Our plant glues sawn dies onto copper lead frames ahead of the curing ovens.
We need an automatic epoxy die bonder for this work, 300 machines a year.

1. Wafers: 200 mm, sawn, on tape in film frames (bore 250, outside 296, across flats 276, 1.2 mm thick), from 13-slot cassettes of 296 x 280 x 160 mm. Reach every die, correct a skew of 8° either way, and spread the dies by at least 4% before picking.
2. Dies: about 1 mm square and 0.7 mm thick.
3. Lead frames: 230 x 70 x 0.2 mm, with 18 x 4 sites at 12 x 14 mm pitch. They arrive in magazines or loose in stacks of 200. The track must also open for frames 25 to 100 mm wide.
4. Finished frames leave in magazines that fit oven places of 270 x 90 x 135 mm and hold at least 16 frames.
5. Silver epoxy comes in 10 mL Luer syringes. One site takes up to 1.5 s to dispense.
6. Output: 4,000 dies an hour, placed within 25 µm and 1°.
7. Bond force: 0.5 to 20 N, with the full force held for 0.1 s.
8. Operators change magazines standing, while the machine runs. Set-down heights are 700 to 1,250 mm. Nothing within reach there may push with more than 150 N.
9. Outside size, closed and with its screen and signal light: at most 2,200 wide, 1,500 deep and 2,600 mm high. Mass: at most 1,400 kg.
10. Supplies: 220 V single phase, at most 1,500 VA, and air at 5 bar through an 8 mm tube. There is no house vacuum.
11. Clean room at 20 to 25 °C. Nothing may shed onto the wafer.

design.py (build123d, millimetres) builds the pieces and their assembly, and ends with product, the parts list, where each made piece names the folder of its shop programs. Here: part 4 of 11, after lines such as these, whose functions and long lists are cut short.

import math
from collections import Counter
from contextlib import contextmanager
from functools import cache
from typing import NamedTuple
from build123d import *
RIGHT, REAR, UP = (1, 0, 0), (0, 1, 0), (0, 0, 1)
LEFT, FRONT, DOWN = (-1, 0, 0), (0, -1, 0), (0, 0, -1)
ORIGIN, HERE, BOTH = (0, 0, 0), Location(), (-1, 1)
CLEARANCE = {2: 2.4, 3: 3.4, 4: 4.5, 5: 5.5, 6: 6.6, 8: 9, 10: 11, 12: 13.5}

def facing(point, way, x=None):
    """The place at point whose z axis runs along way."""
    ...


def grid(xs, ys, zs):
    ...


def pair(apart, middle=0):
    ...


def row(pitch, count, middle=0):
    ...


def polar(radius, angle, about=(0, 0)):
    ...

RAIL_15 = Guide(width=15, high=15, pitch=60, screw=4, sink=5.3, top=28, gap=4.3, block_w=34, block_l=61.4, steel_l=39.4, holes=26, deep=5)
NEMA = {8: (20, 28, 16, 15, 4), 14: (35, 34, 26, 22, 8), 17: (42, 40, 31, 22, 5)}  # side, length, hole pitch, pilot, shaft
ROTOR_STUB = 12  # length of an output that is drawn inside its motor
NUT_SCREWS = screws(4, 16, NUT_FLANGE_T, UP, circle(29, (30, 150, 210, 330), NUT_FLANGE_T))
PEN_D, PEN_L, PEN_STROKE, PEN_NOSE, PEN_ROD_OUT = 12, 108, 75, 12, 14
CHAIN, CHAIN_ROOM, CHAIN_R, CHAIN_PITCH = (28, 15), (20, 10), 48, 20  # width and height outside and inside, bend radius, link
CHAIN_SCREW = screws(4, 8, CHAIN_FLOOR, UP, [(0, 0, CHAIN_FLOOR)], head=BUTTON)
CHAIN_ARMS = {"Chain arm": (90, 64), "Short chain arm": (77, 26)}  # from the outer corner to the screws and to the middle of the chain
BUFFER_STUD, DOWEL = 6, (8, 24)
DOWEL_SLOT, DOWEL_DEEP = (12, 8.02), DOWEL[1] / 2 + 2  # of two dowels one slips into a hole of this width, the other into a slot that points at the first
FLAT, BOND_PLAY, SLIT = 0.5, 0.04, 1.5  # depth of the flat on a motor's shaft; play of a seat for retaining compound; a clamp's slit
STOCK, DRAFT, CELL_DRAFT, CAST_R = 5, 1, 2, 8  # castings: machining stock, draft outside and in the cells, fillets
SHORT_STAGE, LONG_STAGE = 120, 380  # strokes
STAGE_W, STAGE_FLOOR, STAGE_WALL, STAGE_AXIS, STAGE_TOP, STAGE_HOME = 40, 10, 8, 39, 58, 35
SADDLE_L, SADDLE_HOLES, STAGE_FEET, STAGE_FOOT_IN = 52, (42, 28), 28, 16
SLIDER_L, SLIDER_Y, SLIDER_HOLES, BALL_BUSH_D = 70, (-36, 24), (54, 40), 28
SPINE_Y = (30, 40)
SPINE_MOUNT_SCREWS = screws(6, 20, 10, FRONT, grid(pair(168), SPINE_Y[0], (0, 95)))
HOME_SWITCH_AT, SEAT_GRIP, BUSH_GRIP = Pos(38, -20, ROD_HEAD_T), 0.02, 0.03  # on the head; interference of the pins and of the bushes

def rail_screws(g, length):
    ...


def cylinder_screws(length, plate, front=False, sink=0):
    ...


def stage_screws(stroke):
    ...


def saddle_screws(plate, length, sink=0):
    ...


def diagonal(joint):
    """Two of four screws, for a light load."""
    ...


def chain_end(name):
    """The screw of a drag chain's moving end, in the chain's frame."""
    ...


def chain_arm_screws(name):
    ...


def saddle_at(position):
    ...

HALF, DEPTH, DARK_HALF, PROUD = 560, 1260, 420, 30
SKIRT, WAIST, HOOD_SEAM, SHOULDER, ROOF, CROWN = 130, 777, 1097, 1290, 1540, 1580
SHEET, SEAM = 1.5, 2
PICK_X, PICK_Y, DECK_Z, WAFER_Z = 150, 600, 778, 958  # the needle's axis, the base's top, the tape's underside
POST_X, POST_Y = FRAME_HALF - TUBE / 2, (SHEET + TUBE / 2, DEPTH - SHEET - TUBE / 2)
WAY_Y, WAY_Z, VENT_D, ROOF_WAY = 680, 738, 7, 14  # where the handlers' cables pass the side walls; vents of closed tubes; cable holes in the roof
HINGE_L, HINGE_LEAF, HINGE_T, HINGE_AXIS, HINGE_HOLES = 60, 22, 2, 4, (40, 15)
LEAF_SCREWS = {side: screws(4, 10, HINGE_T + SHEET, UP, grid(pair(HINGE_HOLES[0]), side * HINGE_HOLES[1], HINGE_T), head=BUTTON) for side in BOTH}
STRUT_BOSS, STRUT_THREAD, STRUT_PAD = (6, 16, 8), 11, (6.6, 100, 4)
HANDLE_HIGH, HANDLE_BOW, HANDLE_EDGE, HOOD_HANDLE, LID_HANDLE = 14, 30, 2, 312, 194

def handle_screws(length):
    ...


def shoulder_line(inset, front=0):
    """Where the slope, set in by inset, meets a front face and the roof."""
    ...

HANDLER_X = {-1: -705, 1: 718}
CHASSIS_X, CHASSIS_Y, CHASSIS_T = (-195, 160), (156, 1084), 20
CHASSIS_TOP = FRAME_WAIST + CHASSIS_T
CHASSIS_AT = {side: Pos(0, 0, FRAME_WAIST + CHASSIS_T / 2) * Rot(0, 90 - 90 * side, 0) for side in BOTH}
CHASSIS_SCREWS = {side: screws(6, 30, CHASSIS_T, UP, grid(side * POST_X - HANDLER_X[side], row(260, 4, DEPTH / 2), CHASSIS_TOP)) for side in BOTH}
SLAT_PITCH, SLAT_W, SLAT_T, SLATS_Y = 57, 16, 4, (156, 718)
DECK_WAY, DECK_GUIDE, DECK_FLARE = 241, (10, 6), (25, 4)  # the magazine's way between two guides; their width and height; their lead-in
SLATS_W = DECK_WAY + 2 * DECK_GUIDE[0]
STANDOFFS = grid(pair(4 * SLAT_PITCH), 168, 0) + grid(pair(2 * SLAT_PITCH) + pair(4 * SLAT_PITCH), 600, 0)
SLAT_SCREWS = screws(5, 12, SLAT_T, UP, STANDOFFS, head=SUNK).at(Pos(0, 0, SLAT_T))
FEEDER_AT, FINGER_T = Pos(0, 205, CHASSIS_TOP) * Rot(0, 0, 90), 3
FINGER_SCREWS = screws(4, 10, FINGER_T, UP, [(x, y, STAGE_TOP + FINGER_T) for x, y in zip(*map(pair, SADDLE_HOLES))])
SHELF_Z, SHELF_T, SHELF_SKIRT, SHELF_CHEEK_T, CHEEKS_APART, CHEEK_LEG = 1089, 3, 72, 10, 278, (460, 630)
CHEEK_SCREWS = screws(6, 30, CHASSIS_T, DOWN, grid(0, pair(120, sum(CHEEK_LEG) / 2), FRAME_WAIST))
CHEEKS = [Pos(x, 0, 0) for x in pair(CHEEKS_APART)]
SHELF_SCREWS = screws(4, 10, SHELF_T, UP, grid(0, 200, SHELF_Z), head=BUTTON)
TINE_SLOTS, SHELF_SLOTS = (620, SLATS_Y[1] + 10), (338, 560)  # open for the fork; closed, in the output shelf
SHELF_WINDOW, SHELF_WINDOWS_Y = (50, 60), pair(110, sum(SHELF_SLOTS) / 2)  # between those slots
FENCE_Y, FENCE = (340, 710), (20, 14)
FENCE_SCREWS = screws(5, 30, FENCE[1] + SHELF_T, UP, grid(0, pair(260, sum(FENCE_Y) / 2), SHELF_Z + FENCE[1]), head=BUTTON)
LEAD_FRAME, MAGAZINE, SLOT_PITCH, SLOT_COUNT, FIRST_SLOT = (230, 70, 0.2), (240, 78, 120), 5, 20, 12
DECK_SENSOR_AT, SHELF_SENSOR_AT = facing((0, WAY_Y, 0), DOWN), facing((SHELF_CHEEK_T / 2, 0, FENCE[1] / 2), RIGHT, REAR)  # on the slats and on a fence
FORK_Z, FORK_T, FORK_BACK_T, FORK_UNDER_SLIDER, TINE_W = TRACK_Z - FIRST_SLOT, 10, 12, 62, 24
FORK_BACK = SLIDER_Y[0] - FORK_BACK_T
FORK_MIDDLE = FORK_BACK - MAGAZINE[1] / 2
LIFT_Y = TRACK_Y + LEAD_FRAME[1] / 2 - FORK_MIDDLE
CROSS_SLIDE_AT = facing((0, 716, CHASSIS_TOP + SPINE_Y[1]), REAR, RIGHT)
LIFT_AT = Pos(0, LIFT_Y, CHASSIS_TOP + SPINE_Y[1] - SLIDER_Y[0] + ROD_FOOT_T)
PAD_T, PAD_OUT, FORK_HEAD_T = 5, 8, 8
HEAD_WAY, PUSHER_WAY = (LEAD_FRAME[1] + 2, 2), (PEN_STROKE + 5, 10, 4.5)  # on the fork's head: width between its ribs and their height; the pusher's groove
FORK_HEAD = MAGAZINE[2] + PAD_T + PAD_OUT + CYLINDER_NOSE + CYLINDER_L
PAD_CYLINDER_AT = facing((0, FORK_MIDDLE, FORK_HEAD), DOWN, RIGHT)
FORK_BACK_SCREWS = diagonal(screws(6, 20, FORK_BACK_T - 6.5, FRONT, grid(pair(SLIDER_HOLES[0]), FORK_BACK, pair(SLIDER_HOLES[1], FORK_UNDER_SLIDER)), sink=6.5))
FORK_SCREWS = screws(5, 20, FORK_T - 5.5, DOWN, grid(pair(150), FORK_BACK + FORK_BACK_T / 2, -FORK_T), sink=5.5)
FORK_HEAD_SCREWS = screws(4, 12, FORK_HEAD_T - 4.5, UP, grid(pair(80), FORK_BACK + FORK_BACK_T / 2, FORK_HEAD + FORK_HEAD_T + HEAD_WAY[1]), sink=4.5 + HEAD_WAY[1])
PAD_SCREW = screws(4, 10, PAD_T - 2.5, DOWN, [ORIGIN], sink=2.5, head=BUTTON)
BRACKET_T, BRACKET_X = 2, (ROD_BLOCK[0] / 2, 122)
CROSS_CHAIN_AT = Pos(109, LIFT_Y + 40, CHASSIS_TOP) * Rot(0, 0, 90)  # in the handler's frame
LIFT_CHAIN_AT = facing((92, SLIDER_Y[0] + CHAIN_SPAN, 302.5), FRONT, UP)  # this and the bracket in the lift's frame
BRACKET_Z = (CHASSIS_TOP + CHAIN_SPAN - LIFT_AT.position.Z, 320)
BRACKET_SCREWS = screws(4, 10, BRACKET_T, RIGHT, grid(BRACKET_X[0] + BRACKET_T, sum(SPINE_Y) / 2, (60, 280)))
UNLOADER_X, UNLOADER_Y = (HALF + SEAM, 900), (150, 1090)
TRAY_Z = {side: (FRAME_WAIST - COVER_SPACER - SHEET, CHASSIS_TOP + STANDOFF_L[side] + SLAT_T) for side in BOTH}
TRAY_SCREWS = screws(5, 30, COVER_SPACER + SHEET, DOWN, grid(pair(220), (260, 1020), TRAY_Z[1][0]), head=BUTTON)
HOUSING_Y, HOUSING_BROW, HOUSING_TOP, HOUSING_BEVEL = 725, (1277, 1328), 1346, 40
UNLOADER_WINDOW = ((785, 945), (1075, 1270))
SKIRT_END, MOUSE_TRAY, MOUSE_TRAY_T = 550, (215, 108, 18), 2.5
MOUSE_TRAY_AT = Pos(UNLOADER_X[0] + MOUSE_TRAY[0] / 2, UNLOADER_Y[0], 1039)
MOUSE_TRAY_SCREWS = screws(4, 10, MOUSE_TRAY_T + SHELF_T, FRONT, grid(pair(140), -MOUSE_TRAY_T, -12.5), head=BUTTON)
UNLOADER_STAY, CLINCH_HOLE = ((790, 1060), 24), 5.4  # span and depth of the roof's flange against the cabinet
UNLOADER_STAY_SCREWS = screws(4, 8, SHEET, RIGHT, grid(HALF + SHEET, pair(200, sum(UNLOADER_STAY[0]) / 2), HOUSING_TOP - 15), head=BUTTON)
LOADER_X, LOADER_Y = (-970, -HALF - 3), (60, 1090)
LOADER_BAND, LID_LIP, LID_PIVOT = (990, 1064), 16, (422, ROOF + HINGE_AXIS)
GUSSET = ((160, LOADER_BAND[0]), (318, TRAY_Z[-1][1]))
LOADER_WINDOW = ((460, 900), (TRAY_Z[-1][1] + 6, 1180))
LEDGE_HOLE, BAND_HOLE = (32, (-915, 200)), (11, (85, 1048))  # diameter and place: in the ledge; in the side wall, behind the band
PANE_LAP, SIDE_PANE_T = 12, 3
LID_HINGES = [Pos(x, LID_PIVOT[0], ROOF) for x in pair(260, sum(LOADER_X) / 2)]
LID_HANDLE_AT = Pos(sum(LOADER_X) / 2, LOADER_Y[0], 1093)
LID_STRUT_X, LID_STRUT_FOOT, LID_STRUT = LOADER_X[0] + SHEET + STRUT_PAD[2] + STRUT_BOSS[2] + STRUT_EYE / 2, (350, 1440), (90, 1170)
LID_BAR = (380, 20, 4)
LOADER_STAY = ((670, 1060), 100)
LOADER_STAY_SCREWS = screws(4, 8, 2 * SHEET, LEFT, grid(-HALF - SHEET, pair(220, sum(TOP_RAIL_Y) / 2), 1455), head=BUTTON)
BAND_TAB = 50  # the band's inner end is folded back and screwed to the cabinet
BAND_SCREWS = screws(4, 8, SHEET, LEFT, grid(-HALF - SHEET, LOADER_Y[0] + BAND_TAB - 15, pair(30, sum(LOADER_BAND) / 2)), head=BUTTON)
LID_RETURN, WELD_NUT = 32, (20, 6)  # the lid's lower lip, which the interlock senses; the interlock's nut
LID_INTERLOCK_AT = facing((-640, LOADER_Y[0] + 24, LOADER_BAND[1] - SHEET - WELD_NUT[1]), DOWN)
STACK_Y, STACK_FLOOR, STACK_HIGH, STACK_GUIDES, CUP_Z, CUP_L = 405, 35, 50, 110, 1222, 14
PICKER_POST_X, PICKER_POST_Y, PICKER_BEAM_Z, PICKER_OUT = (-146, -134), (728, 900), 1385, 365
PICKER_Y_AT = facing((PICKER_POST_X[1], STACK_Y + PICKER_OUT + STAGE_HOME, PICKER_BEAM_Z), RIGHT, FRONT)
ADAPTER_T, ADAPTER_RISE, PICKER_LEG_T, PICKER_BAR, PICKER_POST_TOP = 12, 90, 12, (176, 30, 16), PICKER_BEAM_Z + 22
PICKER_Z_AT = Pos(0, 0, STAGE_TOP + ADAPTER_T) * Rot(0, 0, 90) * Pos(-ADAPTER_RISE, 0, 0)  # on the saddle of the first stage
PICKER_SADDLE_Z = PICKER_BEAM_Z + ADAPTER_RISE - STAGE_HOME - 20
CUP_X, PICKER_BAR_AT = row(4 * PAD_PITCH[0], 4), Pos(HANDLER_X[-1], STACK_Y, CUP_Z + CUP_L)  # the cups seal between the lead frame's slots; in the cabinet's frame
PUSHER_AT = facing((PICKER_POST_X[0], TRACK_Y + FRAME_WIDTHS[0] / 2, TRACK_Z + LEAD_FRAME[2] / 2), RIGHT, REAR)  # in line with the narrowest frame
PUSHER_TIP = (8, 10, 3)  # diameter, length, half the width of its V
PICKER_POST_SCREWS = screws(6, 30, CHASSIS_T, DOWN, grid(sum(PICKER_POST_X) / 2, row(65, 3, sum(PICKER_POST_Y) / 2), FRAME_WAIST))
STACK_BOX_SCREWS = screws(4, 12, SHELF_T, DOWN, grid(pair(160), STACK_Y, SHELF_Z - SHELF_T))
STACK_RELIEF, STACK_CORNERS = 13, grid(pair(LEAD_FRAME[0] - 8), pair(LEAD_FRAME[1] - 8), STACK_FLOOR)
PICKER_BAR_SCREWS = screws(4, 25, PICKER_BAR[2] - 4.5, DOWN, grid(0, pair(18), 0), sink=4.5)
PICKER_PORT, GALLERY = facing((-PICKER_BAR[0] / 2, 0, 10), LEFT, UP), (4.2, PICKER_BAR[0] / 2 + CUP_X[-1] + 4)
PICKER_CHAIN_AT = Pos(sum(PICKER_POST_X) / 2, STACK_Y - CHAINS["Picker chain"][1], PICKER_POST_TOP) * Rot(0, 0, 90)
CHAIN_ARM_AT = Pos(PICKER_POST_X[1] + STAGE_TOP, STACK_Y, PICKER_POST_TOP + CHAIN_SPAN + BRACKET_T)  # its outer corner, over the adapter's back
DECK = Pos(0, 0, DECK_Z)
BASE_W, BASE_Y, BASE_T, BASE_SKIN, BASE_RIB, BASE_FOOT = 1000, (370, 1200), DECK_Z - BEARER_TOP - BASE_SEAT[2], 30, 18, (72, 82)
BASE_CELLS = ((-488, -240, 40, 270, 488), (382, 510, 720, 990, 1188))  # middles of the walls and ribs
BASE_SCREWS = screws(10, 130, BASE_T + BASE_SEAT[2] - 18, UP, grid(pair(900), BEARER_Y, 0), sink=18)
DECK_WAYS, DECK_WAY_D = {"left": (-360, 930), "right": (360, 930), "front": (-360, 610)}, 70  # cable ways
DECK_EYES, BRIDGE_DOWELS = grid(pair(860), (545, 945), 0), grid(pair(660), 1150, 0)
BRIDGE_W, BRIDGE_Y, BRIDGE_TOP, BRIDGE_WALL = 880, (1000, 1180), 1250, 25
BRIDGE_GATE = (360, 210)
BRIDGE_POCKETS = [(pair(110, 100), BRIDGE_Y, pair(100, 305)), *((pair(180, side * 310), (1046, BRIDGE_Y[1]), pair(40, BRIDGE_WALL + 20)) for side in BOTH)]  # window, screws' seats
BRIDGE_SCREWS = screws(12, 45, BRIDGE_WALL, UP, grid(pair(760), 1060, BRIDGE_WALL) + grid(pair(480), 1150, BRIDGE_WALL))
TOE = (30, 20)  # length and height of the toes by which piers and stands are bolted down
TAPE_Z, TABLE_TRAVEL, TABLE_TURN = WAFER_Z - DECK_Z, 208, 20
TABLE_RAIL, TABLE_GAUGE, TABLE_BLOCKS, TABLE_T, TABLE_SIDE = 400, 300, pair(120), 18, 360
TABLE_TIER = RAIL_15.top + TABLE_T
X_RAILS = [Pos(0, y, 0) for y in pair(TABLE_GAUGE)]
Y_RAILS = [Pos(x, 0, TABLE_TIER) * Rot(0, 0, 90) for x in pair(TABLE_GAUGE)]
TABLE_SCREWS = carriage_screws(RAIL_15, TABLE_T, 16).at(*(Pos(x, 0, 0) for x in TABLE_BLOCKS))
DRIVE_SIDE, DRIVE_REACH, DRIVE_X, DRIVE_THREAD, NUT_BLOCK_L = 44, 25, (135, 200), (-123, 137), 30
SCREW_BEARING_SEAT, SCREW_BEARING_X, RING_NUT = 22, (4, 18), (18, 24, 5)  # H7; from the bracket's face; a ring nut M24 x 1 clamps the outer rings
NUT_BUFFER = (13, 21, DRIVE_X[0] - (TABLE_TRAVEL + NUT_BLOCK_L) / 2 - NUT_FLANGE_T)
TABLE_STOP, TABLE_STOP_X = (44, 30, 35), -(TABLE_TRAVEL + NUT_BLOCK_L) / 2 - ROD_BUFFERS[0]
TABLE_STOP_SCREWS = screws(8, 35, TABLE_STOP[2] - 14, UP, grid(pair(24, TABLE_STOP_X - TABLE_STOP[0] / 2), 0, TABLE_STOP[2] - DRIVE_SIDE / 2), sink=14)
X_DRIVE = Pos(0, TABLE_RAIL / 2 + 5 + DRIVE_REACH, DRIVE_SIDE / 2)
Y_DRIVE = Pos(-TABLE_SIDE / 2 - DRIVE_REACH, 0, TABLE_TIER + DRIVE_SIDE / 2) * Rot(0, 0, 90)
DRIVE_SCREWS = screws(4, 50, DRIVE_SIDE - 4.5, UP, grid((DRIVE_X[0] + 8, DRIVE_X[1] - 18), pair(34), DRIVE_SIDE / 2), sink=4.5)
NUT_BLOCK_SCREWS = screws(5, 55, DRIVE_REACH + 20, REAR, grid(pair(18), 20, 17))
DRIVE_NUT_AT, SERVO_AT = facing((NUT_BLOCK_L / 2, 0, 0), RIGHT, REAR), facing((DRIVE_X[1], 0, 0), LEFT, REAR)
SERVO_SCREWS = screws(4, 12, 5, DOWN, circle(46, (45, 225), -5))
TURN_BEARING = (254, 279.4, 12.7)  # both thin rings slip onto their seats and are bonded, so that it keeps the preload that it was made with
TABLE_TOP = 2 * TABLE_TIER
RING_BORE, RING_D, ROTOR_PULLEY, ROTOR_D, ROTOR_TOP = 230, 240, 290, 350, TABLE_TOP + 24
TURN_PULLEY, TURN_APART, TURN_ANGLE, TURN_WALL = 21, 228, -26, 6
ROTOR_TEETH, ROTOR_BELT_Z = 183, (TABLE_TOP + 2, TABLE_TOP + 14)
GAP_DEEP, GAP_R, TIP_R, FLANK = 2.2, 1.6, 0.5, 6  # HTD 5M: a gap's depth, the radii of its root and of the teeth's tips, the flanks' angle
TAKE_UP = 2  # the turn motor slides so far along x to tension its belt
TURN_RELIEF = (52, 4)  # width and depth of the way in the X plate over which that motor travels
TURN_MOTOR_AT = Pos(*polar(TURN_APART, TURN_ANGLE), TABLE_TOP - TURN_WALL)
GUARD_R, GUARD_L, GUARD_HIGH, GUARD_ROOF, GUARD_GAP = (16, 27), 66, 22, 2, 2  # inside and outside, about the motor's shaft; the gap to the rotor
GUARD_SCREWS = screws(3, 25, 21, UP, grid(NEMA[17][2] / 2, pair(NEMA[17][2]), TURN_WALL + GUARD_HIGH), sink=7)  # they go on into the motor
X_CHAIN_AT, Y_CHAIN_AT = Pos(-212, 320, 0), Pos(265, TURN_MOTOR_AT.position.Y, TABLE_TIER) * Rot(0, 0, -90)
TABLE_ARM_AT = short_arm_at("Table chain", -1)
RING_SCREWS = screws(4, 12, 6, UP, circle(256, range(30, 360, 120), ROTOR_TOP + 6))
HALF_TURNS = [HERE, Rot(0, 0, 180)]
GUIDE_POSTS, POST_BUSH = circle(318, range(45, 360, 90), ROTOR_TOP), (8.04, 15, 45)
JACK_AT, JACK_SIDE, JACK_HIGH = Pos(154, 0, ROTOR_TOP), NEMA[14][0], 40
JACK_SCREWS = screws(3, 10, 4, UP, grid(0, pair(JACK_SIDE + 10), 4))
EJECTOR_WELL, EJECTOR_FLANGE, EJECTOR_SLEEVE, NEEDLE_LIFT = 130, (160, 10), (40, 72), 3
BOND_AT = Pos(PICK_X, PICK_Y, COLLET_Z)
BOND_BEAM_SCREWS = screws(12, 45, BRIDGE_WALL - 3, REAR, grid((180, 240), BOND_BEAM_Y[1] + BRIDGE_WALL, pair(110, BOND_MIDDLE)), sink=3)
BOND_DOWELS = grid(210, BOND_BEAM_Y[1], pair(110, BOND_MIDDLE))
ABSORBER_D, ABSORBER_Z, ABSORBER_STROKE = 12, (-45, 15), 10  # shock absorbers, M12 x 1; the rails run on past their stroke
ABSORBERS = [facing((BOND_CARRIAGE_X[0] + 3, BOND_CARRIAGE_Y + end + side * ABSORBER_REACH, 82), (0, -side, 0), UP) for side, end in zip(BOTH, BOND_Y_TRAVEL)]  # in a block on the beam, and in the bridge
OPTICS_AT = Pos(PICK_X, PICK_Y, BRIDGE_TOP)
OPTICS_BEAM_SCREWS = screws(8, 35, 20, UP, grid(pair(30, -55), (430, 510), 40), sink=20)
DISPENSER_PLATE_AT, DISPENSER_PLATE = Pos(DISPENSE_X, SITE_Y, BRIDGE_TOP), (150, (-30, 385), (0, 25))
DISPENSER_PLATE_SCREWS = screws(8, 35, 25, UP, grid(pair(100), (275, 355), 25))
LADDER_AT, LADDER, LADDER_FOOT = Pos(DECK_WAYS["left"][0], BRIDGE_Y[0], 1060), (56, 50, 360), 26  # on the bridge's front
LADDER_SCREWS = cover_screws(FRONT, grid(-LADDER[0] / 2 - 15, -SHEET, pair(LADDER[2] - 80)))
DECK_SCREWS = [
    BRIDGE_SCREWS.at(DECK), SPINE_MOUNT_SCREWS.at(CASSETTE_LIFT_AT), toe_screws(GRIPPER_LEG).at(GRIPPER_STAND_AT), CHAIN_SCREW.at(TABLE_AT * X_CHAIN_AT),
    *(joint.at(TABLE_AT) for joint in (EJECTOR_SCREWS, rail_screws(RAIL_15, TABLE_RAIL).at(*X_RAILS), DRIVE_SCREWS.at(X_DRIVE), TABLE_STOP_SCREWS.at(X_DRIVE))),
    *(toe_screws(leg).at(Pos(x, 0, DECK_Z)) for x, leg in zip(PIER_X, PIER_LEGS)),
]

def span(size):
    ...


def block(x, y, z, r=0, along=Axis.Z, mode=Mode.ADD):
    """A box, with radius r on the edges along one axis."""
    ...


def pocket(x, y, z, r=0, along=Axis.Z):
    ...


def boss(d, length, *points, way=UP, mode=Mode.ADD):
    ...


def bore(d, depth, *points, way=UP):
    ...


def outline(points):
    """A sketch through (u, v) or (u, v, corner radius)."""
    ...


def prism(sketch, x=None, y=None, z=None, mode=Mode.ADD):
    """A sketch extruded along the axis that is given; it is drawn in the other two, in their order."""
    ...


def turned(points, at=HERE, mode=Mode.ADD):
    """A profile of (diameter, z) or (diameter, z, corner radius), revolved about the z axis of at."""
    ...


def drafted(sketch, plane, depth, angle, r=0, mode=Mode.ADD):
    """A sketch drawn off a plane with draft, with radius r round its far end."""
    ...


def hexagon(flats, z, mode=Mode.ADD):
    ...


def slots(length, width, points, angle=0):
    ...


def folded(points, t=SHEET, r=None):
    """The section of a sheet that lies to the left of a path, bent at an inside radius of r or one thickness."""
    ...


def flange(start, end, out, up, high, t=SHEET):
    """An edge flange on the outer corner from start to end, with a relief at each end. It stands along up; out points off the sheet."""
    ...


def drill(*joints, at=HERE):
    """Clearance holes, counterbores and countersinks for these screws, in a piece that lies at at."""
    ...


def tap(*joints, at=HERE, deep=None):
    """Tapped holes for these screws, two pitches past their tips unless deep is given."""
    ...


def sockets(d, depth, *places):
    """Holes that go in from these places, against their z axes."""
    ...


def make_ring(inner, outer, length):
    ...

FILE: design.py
# ---- Magazine handlers


@cache
def make_chassis():
    """One plate for both sides: on the left it lies upside down."""
    with BuildPart() as plate:
        block(CHASSIS_X, CHASSIS_Y, CHASSIS_T, 6)
        for side in BOTH:
            drill(CHASSIS_SCREWS[side], at=CHASSIS_AT[side])
            tap(CHAIN_SCREW.at(CROSS_CHAIN_AT), at=CHASSIS_AT[side], deep=CHASSIS_T)
        pocket((CHASSIS_X[0] - 20, POST_X + HANDLER_X[-1] + 21), pair(42, WAY_Y), CHASSIS_T, 12)  # round the cable sleeve
        drill(CHEEK_SCREWS.at(*CHEEKS), at=CHASSIS_AT[1])
        drill(PICKER_POST_SCREWS, at=CHASSIS_AT[-1])
        tap(stage_screws(LONG_STAGE).at(FEEDER_AT), SPINE_MOUNT_SCREWS.at(CROSS_SLIDE_AT), TRAY_SCREWS, at=CHASSIS_AT[1], deep=CHASSIS_T)
        bore(5, CHASSIS_T, *[(x, y, -CHASSIS_T / 2) for x, y, _ in STANDOFFS])  # M5
    return plate.part


@cache
def make_standoff(length):
    with BuildPart() as standoff:
        hexagon(10, (0, length))
        boss(5, 10, way=DOWN)
        bore(5, 12, (0, 0, length), way=DOWN)
    return standoff.part


@cache
def make_slat_deck():
    gap = SLAT_PITCH - SLAT_W
    with BuildPart() as deck:
        block(SLATS_W, SLATS_Y, (0, SLAT_T))
        for x in pair(SLAT_PITCH):  # for the feeder's fingers
            pocket(pair(gap, x), (SLATS_Y[0] + 20, SLATS_Y[1] - 16), (0, SLAT_T), 3)
        for x in pair(3 * SLAT_PITCH):  # open for the fork
            pocket(pair(gap, x), (SLATS_Y[0] + 20, SLATS_Y[1] + 10), (0, SLAT_T), 3)
        drill(SLAT_SCREWS)
        sockets(8, SLAT_T, DECK_SENSOR_AT)  # M8 x 1
    return deck.part


@cache
def make_deck_guide():
    """Two lead a magazine to the fork, within half a millimetre of its place."""
    inner, outer, end, (flare, back) = DECK_WAY / 2, SLATS_W / 2, (SLATS_Y[1] - SLATS_Y[0]) / 2, DECK_FLARE
    half = [(outer, end), (inner + back, end), (inner, end - flare)]
    with BuildPart() as guide:
        prism(outline(half + [(x, -y) for x, y in half[::-1]]), z=(0, DECK_GUIDE[1]))
    return guide.part


@cache
def make_feeder_fingers():
    with BuildPart() as fingers:
        prism(folded([(-SADDLE_L / 2, 0), (36, 0), (36, 62)], FINGER_T), y=SLAT_PITCH + 20)
        pocket((30, 40), SLAT_PITCH - 20, (16, 70), 3, Axis.X)
        drill(FINGER_SCREWS, at=Pos(0, 0, STAGE_TOP))
    return fingers.part


@cache
def make_shelf_cheek():
    top, under = SHELF_Z - SHELF_T, SHELF_Z - 60
    with BuildPart() as cheek:
        prism(outline([(CHEEK_LEG[0], CHASSIS_TOP), (CHEEK_LEG[1], CHASSIS_TOP), (CHEEK_LEG[1], under, 10), (SLATS_Y[1], under + 30), (SLATS_Y[1], top), (SLATS_Y[0], top), (SLATS_Y[0], under), (CHEEK_LEG[0], under, 10)]), x=SHELF_CHEEK_T)
        tap(CHEEK_SCREWS, SHELF_SCREWS, FENCE_SCREWS)
    return cheek.part


def shelf_cuts(*spans):
    for x in pair(3 * SLAT_PITCH):
        for y in spans:
            pocket(pair(TINE_W + 8, x), y, (-SHELF_T, 0), 4)
    drill(SHELF_SCREWS.at(*CHEEKS), FENCE_SCREWS.at(*CHEEKS), at=Pos(0, 0, SHELF_Z))


def make_output_shelf():
    """Its top is z = 0."""
    x0, x1 = (x - HANDLER_X[1] for x in UNLOADER_X)
    narrow = (CHEEKS_APART + SHELF_CHEEK_T) / 2
    with BuildPart() as shelf:
        prism(outline([(x0, UNLOADER_Y[0]), (x1, UNLOADER_Y[0]), (x1, SKIRT_END), (narrow, SKIRT_END, 3), (narrow, SLATS_Y[1] - 6), (x0, SLATS_Y[1] - 6)]), z=(-SHELF_T, 0))
        flange(*grid((x0 - 2 * SHELF_T - 0.5, x1), UNLOADER_Y[0], 0), FRONT, DOWN, SHELF_SKIRT, SHELF_T)
        flange(*grid(x1, (UNLOADER_Y[0], SKIRT_END), 0), RIGHT, DOWN, SHELF_SKIRT, SHELF_T)
        shelf_cuts(TINE_SLOTS, SHELF_SLOTS)
        for y in SHELF_WINDOWS_Y:
            pocket(SHELF_WINDOW[0], pair(SHELF_WINDOW[1], y), (-SHELF_T, 0), 8)
        drill(MOUSE_TRAY_SCREWS.at(MOUSE_TRAY_AT), at=Pos(HANDLER_X[1], 0, SHELF_Z))
    return shelf.part


def make_input_shelf():
    with BuildPart() as shelf:
        prism(folded([(SLATS_Y[1] - 6, 0), (UNLOADER_Y[0], 0), (UNLOADER_Y[0], -24)], SHELF_T), x=CHEEKS_APART + SHELF_CHEEK_T)
        shelf_cuts(TINE_SLOTS)
        drill(STACK_BOX_SCREWS, at=Pos(0, 0, SHELF_Z))
    return shelf.part

@cache
def make_fence():
    """Guides a magazine's end on the upper shelf; its inner face, toward -x, has a lead-in at both ends."""
    length, outer = FENCE_Y[1] - FENCE_Y[0], SHELF_CHEEK_T / 2
    inner = outer - FENCE[0]
    with BuildPart() as fence:
        prism(outline([(outer, -length / 2), (outer, length / 2), (inner + 8, length / 2), (inner, length / 2 - 25), (inner, 25 - length / 2), (inner + 8, -length / 2)]), z=(0, FENCE[1]))
        drill(FENCE_SCREWS, at=Pos(0, sum(FENCE_Y) / 2, SHELF_Z))
        sockets(8, FENCE[0], SHELF_SENSOR_AT)  # M8 x 1
    return fence.part


@cache
def make_fork():
    tine, tip = 3 * SLAT_PITCH / 2, FORK_BACK - MAGAZINE[1]
    half = [(tine + TINE_W / 2, SLIDER_Y[0]), (tine + TINE_W / 2, tip, 5), (tine - TINE_W / 2, tip, 5), (tine - TINE_W / 2, FORK_BACK, 3)]
    with BuildPart() as fork:
        prism(outline(half + [(-x, *rest) for x, *rest in half[::-1]]), z=(-FORK_T, 0))
        drill(FORK_SCREWS)
    return fork.part


@cache
def make_fork_back():
    half = [(90, 0), (90, 24), (52, 50, 10), (52, FORK_HEAD)]
    with BuildPart() as back:
        prism(outline(half + [(-x, *rest) for x, *rest in half[::-1]]), y=(FORK_BACK, SLIDER_Y[0]))
        drill(FORK_BACK_SCREWS)
        tap(FORK_SCREWS, FORK_HEAD_SCREWS)
    return back.part


@cache
def make_fork_head():
    """Carries the clamp. On the left the picker lays frames between its ribs, and the pusher's tip runs in its groove."""
    top, (length, wide, deep) = FORK_HEAD + FORK_HEAD_T, PUSHER_WAY
    with BuildPart() as head:
        block(MAGAZINE[0], (FORK_BACK - MAGAZINE[1], SLIDER_Y[0]), (FORK_HEAD, top + HEAD_WAY[1]), 4)
        pocket(MAGAZINE[0], pair(HEAD_WAY[0], FORK_MIDDLE), (top, top + HEAD_WAY[1]))
        pocket(pair(2 * length, -MAGAZINE[0] / 2), pair(wide, PUSHER_AT.position.Y - LIFT_Y), (top - deep, top), 4.5)
        drill(FORK_HEAD_SCREWS, cylinder_screws(10, FORK_HEAD_T, sink=4.5).at(PAD_CYLINDER_AT))
        tap(chain_end("Lift chain").at(LIFT_AT * LIFT_CHAIN_AT), at=Pos(0, LIFT_Y, FORK_Z))
    return head.part


@cache
def make_chain_bracket():
    """On the lift's spine: its back carries the lift's chain, its toe draws the cross slide's."""
    back = LIFT_CHAIN_AT.position.Y + BRACKET_T
    with BuildPart() as bracket:
        block(BRACKET_X, (back - BRACKET_T, back), BRACKET_Z)
        flange(*grid(BRACKET_X[0], back, BRACKET_Z), LEFT, FRONT, back - SPINE_Y[0] + 3, BRACKET_T)
        flange(*grid(BRACKET_X, back, BRACKET_Z[0]), DOWN, FRONT, 28, BRACKET_T)
        drill(BRACKET_SCREWS)
        tap(CHAIN_SCREW.at(LIFT_AT * LIFT_CHAIN_AT), chain_end("Cross chain").at(CROSS_CHAIN_AT), at=LIFT_AT)
    return bracket.part


@cache
def make_clamp_pad():
    with BuildPart() as pad:
        block(100, 30, (0, PAD_T), 5)
        drill(PAD_SCREW)
    return pad.part


@cache
def make_magazine():
    length, wide, high = MAGAZINE
    with BuildPart() as magazine:
        with BuildSketch(Plane.YZ):
            RectangleRounded(wide, high, 1.5, align=(Align.CENTER, Align.MIN))
            with Locations((0, high / 2)):
                Rectangle(LEAD_FRAME[1] - 5, high - 10, mode=Mode.SUBTRACT)
            with Locations(*[(0, FIRST_SLOT + k * SLOT_PITCH) for k in range(SLOT_COUNT)]):
                Rectangle(LEAD_FRAME[1] + 1, 3, align=(Align.CENTER, Align.MIN), mode=Mode.SUBTRACT)
        extrude(amount=length / 2, both=True)
        for x, y, _ in grid(row(22, 10), pair(wide), 0):
            pocket(pair(8, x), pair(2, y), (0, high))  # grip flutes
    return magazine.part


# ---- Covers of the handlers, drawn in the machine's frame


def cover_span(side):
    """From the cabinet to the inside of the side wall."""
    return (UNLOADER_X[0], UNLOADER_X[1] - SHEET) if side > 0 else (LOADER_X[0] + SHEET, LOADER_X[1])


def make_tray_pan(side):
    (front, rear), (foot, top) = UNLOADER_Y if side > 0 else LOADER_Y, TRAY_Z[side]
    lip = [] if side > 0 else [(SLATS_Y[0] - SEAM, top)]
    with BuildPart() as pan:
        prism(folded([*lip, (front, top), (front, foot), (rear - SHEET, foot)]), x=cover_span(side))
        drill(TRAY_SCREWS.at(Pos(HANDLER_X[side], 0, 0)))
    return pan.part


def make_ledge(side):
    """Closes the tray between the slats and the side wall."""
    inner, cheek = (HANDLER_X[side] + side * x for x in (SLATS_W / 2 + 1, (CHEEKS_APART + SHELF_CHEEK_T) / 2 + 1))
    sheet = (TRAY_Z[side][1] - SHEET, TRAY_Z[side][1])
    with BuildPart() as ledge:
        block((inner, cover_span(side)[side > 0]), (UNLOADER_Y[0] + SHEET if side > 0 else SLATS_Y[0] - SEAM, HOUSING_Y), sheet)
        pocket((inner, cheek), (CHEEK_LEG[0] - 1, CHEEK_LEG[1] + 1), sheet)
        if side < 0:
            bore(LEDGE_HOLE[0], SHEET, (*LEDGE_HOLE[1], sheet[0]))
    return ledge.part


def make_unloader_side():
    (front, rear), (foot, top), r = UNLOADER_Y, TRAY_Z[1], 2 * SHEET
    sheet = (UNLOADER_X[1] - SHEET, UNLOADER_X[1])
    with BuildPart() as wall:
        prism(outline([(front, foot, r), (rear, foot), (rear, HOUSING_TOP, r), (HOUSING_Y + HOUSING_BEVEL, HOUSING_TOP, r), (HOUSING_Y, HOUSING_BROW[1], r), (HOUSING_Y, top), (front, top)]), x=sheet)
        flange(*grid(UNLOADER_X[1], HOUSING_Y, (top, HOUSING_BROW[0] + 3)), FRONT, LEFT, 14)
        pocket(sheet, *UNLOADER_WINDOW, 8, Axis.X)
    return wall.part


def make_unloader_roof():
    with BuildPart() as roof:
        prism(folded([(UNLOADER_Y[1], TRAY_Z[1][0]), (UNLOADER_Y[1], HOUSING_TOP), (HOUSING_Y + HOUSING_BEVEL, HOUSING_TOP), (HOUSING_Y, HOUSING_BROW[1]), (HOUSING_Y, HOUSING_BROW[0])]), x=cover_span(1))
        flange(*grid(HALF, UNLOADER_STAY[0], HOUSING_TOP), LEFT, DOWN, UNLOADER_STAY[1])
        drill(UNLOADER_STAY_SCREWS)
    return roof.part


def make_side_pane(window):
    (y0, y1), (z0, z1) = window
    with BuildPart() as pane:
        block(SIDE_PANE_T, y1 - y0 + 2 * PANE_LAP, z1 - z0 + PANE_LAP - 2, 6, Axis.X)
    return pane.part


def make_mouse_tray():
    """Its top is z = 0 and its back y = 0."""
    wide, deep, high = MOUSE_TRAY
    with BuildPart() as tray:
        block(wide, (-deep, 0), (-MOUSE_TRAY_T, 0))
        for y, out in ((-deep, FRONT), (0, REAR)):
            flange(*grid(pair(wide), y, 0), out, DOWN, high, MOUSE_TRAY_T)
        for side in BOTH:
            flange(*grid(side * wide / 2, (-deep, 0), 0), (side, 0, 0), DOWN, high, MOUSE_TRAY_T)
        drill(MOUSE_TRAY_SCREWS)
    return tray.part


def make_mouse_mat():
    with BuildPart() as mat:
        block(MOUSE_TRAY[0] - 10, MOUSE_TRAY[1] - 10, (0, 2), 6)
    return mat.part


def make_mouse():
    rows = [(0, 0, 52, 30), (10, 0, 53, 31), (22, 4, 46, 27), (31, 10, 31, 19), (35, 13, 13, 8)]  # z, middle, half length, half width
    with BuildPart() as mouse:
        for z, x, a, b in rows:
            with BuildSketch(Plane((x, 0, z))):
                Ellipse(a, b)
        loft()
        boss(18, 6, (-28, -3, 21), way=REAR)  # wheel
    return mouse.part


def make_loader_side():
    (front, rear), (foot, top), r = LOADER_Y, TRAY_Z[-1], 2 * SHEET
    inset, hinge = LID_LIP + 3, LID_PIVOT[0] + SEAM
    rim = [(front, LOADER_BAND[0], r), (front, LOADER_BAND[1], r), (front + inset, LOADER_BAND[1]), *shoulder_line(inset, front), (hinge, ROOF - inset), (hinge, ROOF)]
    sheet = (LOADER_X[0], LOADER_X[0] + SHEET)
    with BuildPart() as wall:
        prism(outline([*rim, (rear, ROOF, r), (rear, foot), (front, foot, r), (front, top, r), *GUSSET[::-1]]), x=sheet)
        pocket(sheet, *LOADER_WINDOW, 3, Axis.X)
        bore(BAND_HOLE[0], SHEET, (sheet[0], *BAND_HOLE[1]), way=RIGHT)
    return wall.part


def make_loader_roof():
    with BuildPart() as roof:
        prism(folded([(LOADER_Y[1], TRAY_Z[-1][0]), (LOADER_Y[1], ROOF), (LID_PIVOT[0] + SEAM, ROOF)]), x=cover_span(-1))
        flange(*grid(-HALF, LOADER_STAY[0], ROOF), RIGHT, DOWN, LOADER_STAY[1])
        drill(LEAF_SCREWS[1].at(*LID_HINGES), LOADER_STAY_SCREWS)
    return roof.part


def make_loader_band():
    front, (foot, top) = LOADER_Y[0], LOADER_BAND
    with BuildPart() as band:
        prism(folded([(front + 40, top), (front, top), (front, foot), (front + 60, foot)]), x=cover_span(-1))
        flange(*grid(-HALF, front, (foot + 2 * SHEET, top - 2 * SHEET)), RIGHT, REAR, BAND_TAB)
        sockets(13, WELD_NUT[1] + SHEET, LID_INTERLOCK_AT)
        drill(BAND_SCREWS)
    return band.part


def make_lid():
    path = [(LID_PIVOT[0] - SEAM, ROOF), *shoulder_line(0, LOADER_Y[0])[::-1], (LOADER_Y[0], LOADER_BAND[1] + 4), (LOADER_Y[0] + LID_RETURN, LOADER_BAND[1] + 4)]
    with BuildPart() as lid:
        prism(folded(path), x=(LOADER_X[0] + SHEET, LOADER_X[1] - SHEET))
        drill(LEAF_SCREWS[-1].at(*LID_HINGES), handle_screws(LID_HANDLE).at(LID_HANDLE_AT))
    return lid.part


@cache
def make_lid_rib():
    front, foot, rear, r = LOADER_Y[0], LOADER_BAND[1] + 4, LID_PIVOT[0] - SEAM, 2 * SHEET
    outer = [(front, foot, r), *((*corner, r) for corner in shoulder_line(0, front)), (rear, ROOF)]
    inner = [(front + LID_LIP, foot), *shoulder_line(LID_LIP, front), (rear, ROOF - LID_LIP)]
    with BuildPart() as rib:
        prism(outline(outer + inner[::-1]), x=SHEET)
    return rib.part


@cache
def make_lid_bar():
    with BuildPart() as bar:
        block(*LID_BAR[:2], (-LID_BAR[2], 0))
        tap(LEAF_SCREWS[1].at(*LID_HINGES), at=Pos(sum(LOADER_X) / 2, LID_PIVOT[0] + HINGE_HOLES[1], ROOF - SHEET))
    return bar.part


def make_lid_lug():
    """Stands behind the lid's front, about the strut's pin."""
    reach = LOADER_Y[0] + SHEET - LID_STRUT[0]
    with BuildPart() as lug:
        prism(outline([(reach, -40), (12, -11, 8), (12, 11, 8), (reach, 40)]), x=(0, STRUT_PAD[2]))
        bore(CLEARANCE[6], STRUT_PAD[2], way=RIGHT)
    return lug.part


# ---- Stack loader


def make_picker_post():
    (y0, y1), (z0, z1), nose = PICKER_POST_Y, (PICKER_BEAM_Z - 30, PICKER_POST_TOP), STACK_Y - 60
    with BuildPart() as post:
        prism(outline([(y0, CHASSIS_TOP), (y1, CHASSIS_TOP), (y1, z1 - 200), (y1 - 50, z1), (nose, z1, 6), (nose, z0, 6), (y0, z0 - 50, 30)]), x=PICKER_POST_X)
        tap(PICKER_POST_SCREWS, CHAIN_SCREW.at(PICKER_CHAIN_AT))
        tap(stage_screws(LONG_STAGE).at(PICKER_Y_AT), deep=PEN_NOSE)
        bore(10, PEN_NOSE, PUSHER_AT.position, way=RIGHT)  # M10 x 1 for the pusher
    return post.part


def make_picker_adapter():
    with BuildPart() as adapter:
        block(SADDLE_L, (6 - ADAPTER_RISE, 184 - ADAPTER_RISE), (STAGE_TOP, STAGE_TOP + ADAPTER_T), 4)
        drill(saddle_screws(ADAPTER_T, 16, 4.5))
        tap(stage_screws(SHORT_STAGE).at(PICKER_Z_AT), deep=ADAPTER_T)
        tap(chain_arm_screws("Chain arm").at(CHAIN_ARM_AT), at=PICKER_Y_AT * saddle_at(PICKER_OUT), deep=ADAPTER_T)
    return adapter.part


@cache
def make_chain_arm(name):
    """Draws a drag chain's moving end."""
    drop, reach = CHAIN_ARMS[name]
    with BuildPart() as arm:
        prism(folded([(0, -drop - 10), (0, 0), (-reach - CHAIN[0] / 2, 0)], BRACKET_T), y=36)
        drill(chain_arm_screws(name))
        bore(CHAIN_SCREW.size, BRACKET_T, (-reach, 0, 0), way=DOWN)
    return arm.part


def make_picker_leg():
    """The bar's underside is z = 0."""
    top = PICKER_SADDLE_Z - CUP_Z - CUP_L
    with BuildPart() as leg:
        block(PICKER_LEG_T, STAGE_W, (PICKER_BAR[2], top + SADDLE_L / 2))
        drill(diagonal(saddle_screws(PICKER_LEG_T, 16, 4.5)).at(facing((-PICKER_LEG_T / 2 - STAGE_TOP, 0, top), RIGHT, DOWN)))
        tap(PICKER_BAR_SCREWS)
    return leg.part


def make_picker_bar():
    """A gallery from the port serves the four cups."""
    length, wide, high = PICKER_BAR
    with BuildPart() as bar:
        block(length, wide, (0, high), 3)
        bore(5, PICKER_PORT.position.Z - 1, *grid(CUP_X, 0, 0))  # M5
        sockets(*GALLERY, PICKER_PORT)
        sockets(5, 5, PICKER_PORT)  # M5
        drill(PICKER_BAR_SCREWS)
    return bar.part


@cache
def make_suction_cup():
    with BuildPart() as cup:
        turned([(2, 5), (5, 5), (5, 0), (8, 0), (8, -6), (5, -9), (10, -CUP_L), (9, -CUP_L), (2, -10)])
    return cup.part


def make_stack_box():
    length, wide = LEAD_FRAME[0] + 1, LEAD_FRAME[1] + 1
    with BuildPart() as box:
        block(length + 12, wide + 16, (0, STACK_GUIDES), 3)
        pocket(length, wide, (STACK_FLOOR, STACK_GUIDES))
        pocket(length - 48, wide + 20, (STACK_FLOOR, STACK_GUIDES))
        bore(STACK_RELIEF, STACK_GUIDES, *STACK_CORNERS)
        tap(STACK_BOX_SCREWS, at=Pos(0, STACK_Y, SHELF_Z))
    return box.part


def make_frame_stack():
    with BuildPart() as stack:
        block(*LEAD_FRAME[:2], (0, STACK_HIGH))
    return stack.part


@cache
def make_pusher_tip():
    """Screws onto the cylinder's rod; its V takes the frame's edge."""
    d, length, half = PUSHER_TIP
    with BuildPart() as tip:
        boss(d, length)
        bore(4, length)  # M4
        prism(outline([(-half, length), (0, length - half * math.tan(math.radians(30))), (half, length)]), x=d + 2, mode=Mode.SUBTRACT)
    return tip.part


# ---- Base and bridge


def base_casting():
    """Parted at the deck, with stock on deck, underside and the pad of the cassette lift. Drawn from below."""
    xs, ys = BASE_CELLS
    with BuildSketch() as plan:
        with Locations((0, sum(BASE_Y) / 2)):
            RectangleRounded(BASE_W, BASE_Y[1] - BASE_Y[0], 20)
        with Locations((-PICK_X, BASE_Y[0])):
            RectangleRounded(210, 2 * (STOCK + 3), 5)
    with BuildSketch() as cells:
        for x0, x1 in zip(xs, xs[1:]):
            for y0, y1 in zip(ys, ys[1:]):
                with Locations(((x0 + x1) / 2, (y0 + y1) / 2)):
                    Rectangle(x1 - x0 - BASE_RIB, y1 - y0 - BASE_RIB)
        with Locations(*grid(pair(BASE_W), BASE_Y, 0)):
            Rectangle(2 * BASE_FOOT[0], 2 * BASE_FOOT[1], mode=Mode.SUBTRACT)
        fillet(cells.vertices(), 20)
    with BuildPart() as casting:
        drafted(plan.sketch, Plane((0, 0, STOCK), LEFT, DOWN), BASE_T + 2 * STOCK, DRAFT)
        drafted(cells.sketch, Plane.XY.offset(-BASE_T - STOCK), BASE_T + STOCK - BASE_SKIN, CELL_DRAFT, CAST_R, Mode.SUBTRACT)
    return casting.part


def make_base():
    with BuildPart() as base:
        add(base_casting())
        block(BASE_W, BASE_Y, (-BASE_T, 0), mode=Mode.INTERSECT)
        bore(EJECTOR_WELL, BASE_SKIN, (PICK_X, PICK_Y, 0), way=DOWN)
        bore(DECK_WAY_D, BASE_SKIN, *[(x, y, 0) for x, y in DECK_WAYS.values()], way=DOWN)
        bore(16, BASE_SKIN, *DECK_EYES, way=DOWN)  # M16 for lifting eyes
        bore(DOWEL[0] - SEAT_GRIP, DOWEL[1] / 2, *BRIDGE_DOWELS, way=DOWN)
        drill(BASE_SCREWS)
        tap(*DECK_SCREWS, at=DECK)
    return base.part


def bridge_casting():
    """Parted at the front, with stock on the front, the top, the feet and the screws' seats."""
    high, wall, (gate, lintel), (front, rear) = BRIDGE_TOP - DECK_Z, BRIDGE_WALL, BRIDGE_GATE, BRIDGE_Y
    foot, top, rib = -STOCK - 3, high + STOCK + 3, wall - 3
    half = [(gate / 2, lintel, 30), (gate / 2, foot, 4), (BRIDGE_W / 2, foot, 4), (BRIDGE_W / 2, top, 4)]
    upper, lower, leg = (lintel + rib, high - rib), (wall + 3, lintel), (gate / 2 + wall, BRIDGE_W / 2 - wall)
    with BuildSketch() as cells:
        for (x0, x1), (z0, z1) in [(pair(gate), upper), *((span((side * leg[0], side * leg[1])), z) for side in BOTH for z in (lower, upper))]:
            with Locations(((x0 + x1) / 2, (z0 + z1) / 2)):
                RectangleRounded(x1 - x0, z1 - z0, 20)
    with BuildPart() as casting:
        drafted(outline(half + [(-x, *rest) for x, *rest in half[::-1]]), Plane((0, front - STOCK, 0), LEFT, REAR), rear - front + STOCK, DRAFT)
        drafted(cells.sketch, Plane.XZ.offset(-rear), rear - front - wall, CELL_DRAFT, CAST_R, Mode.SUBTRACT)
    return casting.part


def make_bridge():
    high = BRIDGE_TOP - DECK_Z
    with BuildPart() as bridge:
        add(bridge_casting())
        block(BRIDGE_W, BRIDGE_Y, (0, high), mode=Mode.INTERSECT)
        for x, y, z in BRIDGE_POCKETS:
            pocket(x, y, z, 11, Axis.Y)
        bore(16, BRIDGE_WALL + 2, *grid(pair(700), sum(BRIDGE_Y) / 2, high), way=DOWN)  # M16 for lifting eyes
        bore(DOWEL_SLOT[1], DOWEL_DEEP, BRIDGE_DOWELS[1])  # on the bond head's side
        prism(slots(*DOWEL_SLOT, BRIDGE_DOWELS[:1]), z=(0, DOWEL_DEEP), mode=Mode.SUBTRACT)
        with Locations(DECK.inverse() * BOND_AT):
            bore(DOWEL[0] - SEAT_GRIP, DOWEL[1] / 2, *BOND_DOWELS, way=REAR)
        drill(BRIDGE_SCREWS)
        drill(BOND_BEAM_SCREWS.at(BOND_AT), at=DECK)
        sockets(ABSORBER_D, BRIDGE_WALL, DECK.inverse() * BOND_AT * ABSORBERS[1])  # M12 x 1
        tap(OPTICS_BEAM_SCREWS.at(OPTICS_AT), DISPENSER_PLATE_SCREWS.at(DISPENSER_PLATE_AT), LADDER_SCREWS.at(LADDER_AT), at=DECK)
    return bridge.part


def toes(leg):
    """The foot of an upright plate, from its front face round to its back."""
    (front, rear), (long, high) = leg, TOE
    return [(front, high, 10), (front - long, high), (front - long, 0), (rear + long, 0), (rear + long, high), (rear, high, 10)]


# ---- Wafer table


def make_x_plate():
    """Its tail draws the first drag chain, its ear carries the second."""
    z, left, right, half = (RAIL_15.top, TABLE_TIER), Y_DRIVE.position.X - DRIVE_REACH, TABLE_GAUGE / 2 + DRIVE_REACH, X_DRIVE.position.Y - DRIVE_REACH
    tail, ear = (X_CHAIN_AT * TABLE_ARM_AT).position.Y, Y_CHAIN_AT.position.X + 16
    with BuildPart() as plate:
        prism(outline([(left, -half, 6), (ear, -half, 6), (ear, -85, 6), (right, -85, 12), (right, half, 6), (left + 36, half, 12), (left + 36, tail), (left, tail)]), z=z)
        pocket((left, right), (half, half + 2 * DRIVE_REACH), (0, TABLE_STOP[2] + 3))  # passes over the ball screw and its stop
        pocket(pair(TURN_RELIEF[0], TURN_MOTOR_AT.position.X), 2 * half, (z[1] - TURN_RELIEF[1], z[1]))
        pocket(TABLE_TRAVEL + 62, 62, z, 20)  # the ejector stands in this slot
        drill(TABLE_SCREWS.at(*X_RAILS))
        tap(rail_screws(RAIL_15, TABLE_RAIL).at(*Y_RAILS), DRIVE_SCREWS.at(Y_DRIVE), NUT_BLOCK_SCREWS.at(X_DRIVE))
        tap(TABLE_STOP_SCREWS.at(Y_DRIVE), deep=TABLE_T)
        tap(CHAIN_SCREW.at(Y_CHAIN_AT), chain_arm_screws("Short chain arm").at(X_CHAIN_AT * TABLE_ARM_AT))
    return plate.part


def make_y_plate():
    z, motor, half, ear = (TABLE_TOP - TABLE_T, TABLE_TOP), TURN_MOTOR_AT.position, TABLE_SIDE / 2, (Y_CHAIN_AT * TABLE_ARM_AT).position.X
    front, rear = pair(54, motor.Y)
    with BuildPart() as plate:
        prism(outline([(-half, -half, 20), (half, -half, 20), (half, front, 12), (ear, front, 6), (ear, rear, 6), (half, rear, 12), (half, half, 20), (-half, half, 20)]), z=z)
        bore(TURN_BEARING[1] - 7, TABLE_TOP)
        bore(TURN_BEARING[1] + BOND_PLAY, TURN_BEARING[2], (0, 0, TABLE_TOP), way=DOWN)
        pocket(pair(44 + TAKE_UP, motor.X), pair(44, motor.Y), (0, motor.Z), 3.5)
        bore(NEMA[17][3] + TAKE_UP, TURN_WALL, motor)
        with BuildSketch(Plane(motor)):
            with GridLocations(NEMA[17][2], NEMA[17][2], 2, 2):
                SlotCenterToCenter(TAKE_UP, CLEARANCE[3])
        extrude(amount=TURN_WALL, mode=Mode.SUBTRACT)
        drill(TABLE_SCREWS.at(*Y_RAILS))
        tap(NUT_BLOCK_SCREWS.at(Y_DRIVE), chain_arm_screws("Short chain arm").at(Y_CHAIN_AT * TABLE_ARM_AT))
    return plate.part


@cache
def make_drive_bracket():
    (start, end), seat, (shoulder, face), mouth, thread_d = DRIVE_X, SCREW_BEARING_SEAT, SCREW_BEARING_X, NUT_BUFFER[0], RING_NUT[1]
    length = end - start
    with BuildPart() as bracket:
        block(DRIVE_X, DRIVE_SIDE, DRIVE_SIDE)
        turned([
            (0, 0), (mouth, 0), (mouth, shoulder - 1), (18, shoulder - 1), (18, shoulder), (seat, shoulder), (seat, face - 3), (thread_d, face - 3), (thread_d, face + 7),
            (thread_d + 1, face + 7), (thread_d + 1, length - 3), (30, length - 3), (30, length), (0, length),
        ], facing((start, 0, 0), RIGHT), Mode.SUBTRACT)
        pocket((start + face + 8, end - 12), 18, (0, DRIVE_SIDE), 5)  # reaches the coupling's screws
        drill(DRIVE_SCREWS)
        tap(SERVO_SCREWS.at(SERVO_AT))
    return bracket.part


@cache
def make_ring_nut():
    _, outer, thick = RING_NUT
    with BuildPart() as nut:
        add(make_ring(*RING_NUT))
        pocket(outer, 2, (thick - 1.5, thick))  # for the key
    return nut.part


@cache
def make_table_stop():
    length, wide, high = TABLE_STOP
    with BuildPart() as table_stop:
        block((TABLE_STOP_X - length, TABLE_STOP_X), wide, (-DRIVE_SIDE / 2, high - DRIVE_SIDE / 2))
        drill(TABLE_STOP_SCREWS)
    return table_stop.part


@cache
def make_nut_block():
    with BuildPart() as nut_block:
        block(NUT_BLOCK_L, (-DRIVE_REACH, 20), (-16, TABLE_TIER - DRIVE_SIDE / 2))
        bore(20, NUT_BLOCK_L, (-NUT_BLOCK_L / 2, 0, 0), way=RIGHT)
        drill(NUT_BLOCK_SCREWS)
        tap(NUT_SCREWS.at(DRIVE_NUT_AT))
    return nut_block.part

@cache
def make_table_screw():
    start, end = DRIVE_THREAD[0], DRIVE_THREAD[1] + 2
    with BuildPart() as screw:
        turned([(0, start), (12, start), (12, end), (8, end), (8, end + 32), (0, end + 32)])
    return screw.part


@cache
def make_servo():
    with BuildPart() as case:
        block(40, 40, (-60, 0), 3)
        for x, y, _ in grid(pair(40), pair(40), 0):
            pocket(pair(16, x), pair(16, y), (-60, -5), 3)
        boss(36, 82, way=DOWN)
        boss(29.96, 2.5)
        bore(8.1, ROTOR_STUB + 2.5, (0, 0, -ROTOR_STUB))
        drill(SERVO_SCREWS)
    return case.part


def tooth_flank():
    """Half of the gap on the x axis: its floor, where the root radius ends, where the tip radius begins, and where that meets the rim."""
    rim = ROTOR_PULLEY / 2
    centre, along, across = Vector(rim - GAP_DEEP + GAP_R, 0), Vector(polar(1, FLANK)), Vector(polar(1, FLANK + 90))
    foot = centre + across * (GAP_R + TIP_R)
    tip = foot + along * (math.sqrt((rim - TIP_R) ** 2 - foot.dot(across) ** 2) - foot.dot(along))
    return [(p.X, p.Y) for p in (Vector(rim - GAP_DEEP, 0), centre + across * GAP_R, tip - across * TIP_R, tip.normalized() * rim)]


def rotor_teeth():
    pitch, (floor, *left) = 360 / ROTOR_TEETH, tooth_flank()
    right = [(x, -y) for x, y in left]
    with BuildLine() as tooth:
        ThreePointArc(right[0], floor, left[0])
        for side, (root, flank, rim) in zip(BOTH, (right, left)):
            Line(root, flank)
            RadiusArc(flank, rim, -side * TIP_R)
        RadiusArc(left[2], Vector(right[2]).rotate(Axis.Z, pitch), -ROTOR_PULLEY / 2)
    return Face(Wire([edge.rotate(Axis.Z, k * pitch) for k in range(ROTOR_TEETH) for edge in tooth.edges()]))


def make_rotor():
    inner, wide, (foot, rim) = TURN_BEARING[0] - BOND_PLAY, TURN_BEARING[2], ROTOR_BELT_Z
    teeth = rotor_teeth()
    with BuildPart() as rotor:
        turned([
            (RING_BORE, TABLE_TOP - wide), (inner - 1, TABLE_TOP - wide), (inner, TABLE_TOP - wide + 1.5), (inner, TABLE_TOP), (inner + 9, TABLE_TOP),
            (inner + 9, rim), (ROTOR_D, rim), (ROTOR_D, ROTOR_TOP), (RING_BORE, ROTOR_TOP),
        ])
        prism(teeth, z=(foot, rim))
        bore(RING_BORE, ROTOR_TOP)
        bore(8 - SEAT_GRIP, 10, *GUIDE_POSTS, way=DOWN)
        tap(RING_SCREWS, JACK_SCREWS.at(JACK_AT).at(*HALF_TURNS))
    return rotor.part


def make_belt_guard():
    """Covers the turn motor's pulley and both runs of its belt, as far as the rotor. Origin on the motor's face."""
    spread, top = math.asin((ROTOR_PULLEY - TURN_PULLEY) / 2 / TURN_APART), TURN_WALL + GUARD_HIGH

    def vee(r, length):
        apex = r / math.sin(spread)
        half = (apex + length) * math.tan(spread)
        return Rot(0, 0, TURN_ANGLE) * outline([(-length, -half), (apex, 0, r), (-length, half)])

    with BuildPart() as guard:
        prism(vee(GUARD_R[1], GUARD_L), z=(TURN_WALL, top))
        prism(vee(GUARD_R[0], GUARD_L + GUARD_GAP), z=(TURN_WALL, top - GUARD_ROOF), mode=Mode.SUBTRACT)
        bore(ROTOR_D + 2 * GUARD_GAP, top, (*polar(-TURN_APART, TURN_ANGLE), 0))
        drill(GUARD_SCREWS)
    return guard.part


def make_expander_ring():
    high = TAPE_Z - ROTOR_TOP
    with BuildPart() as ring:
        turned([(RING_BORE, 0), (270, 0), (270, 6), (RING_D, 6, 1), (RING_D, high, 2), (RING_BORE, high, 1)])
        drill(RING_SCREWS, at=Pos(0, 0, ROTOR_TOP))
    return ring.part
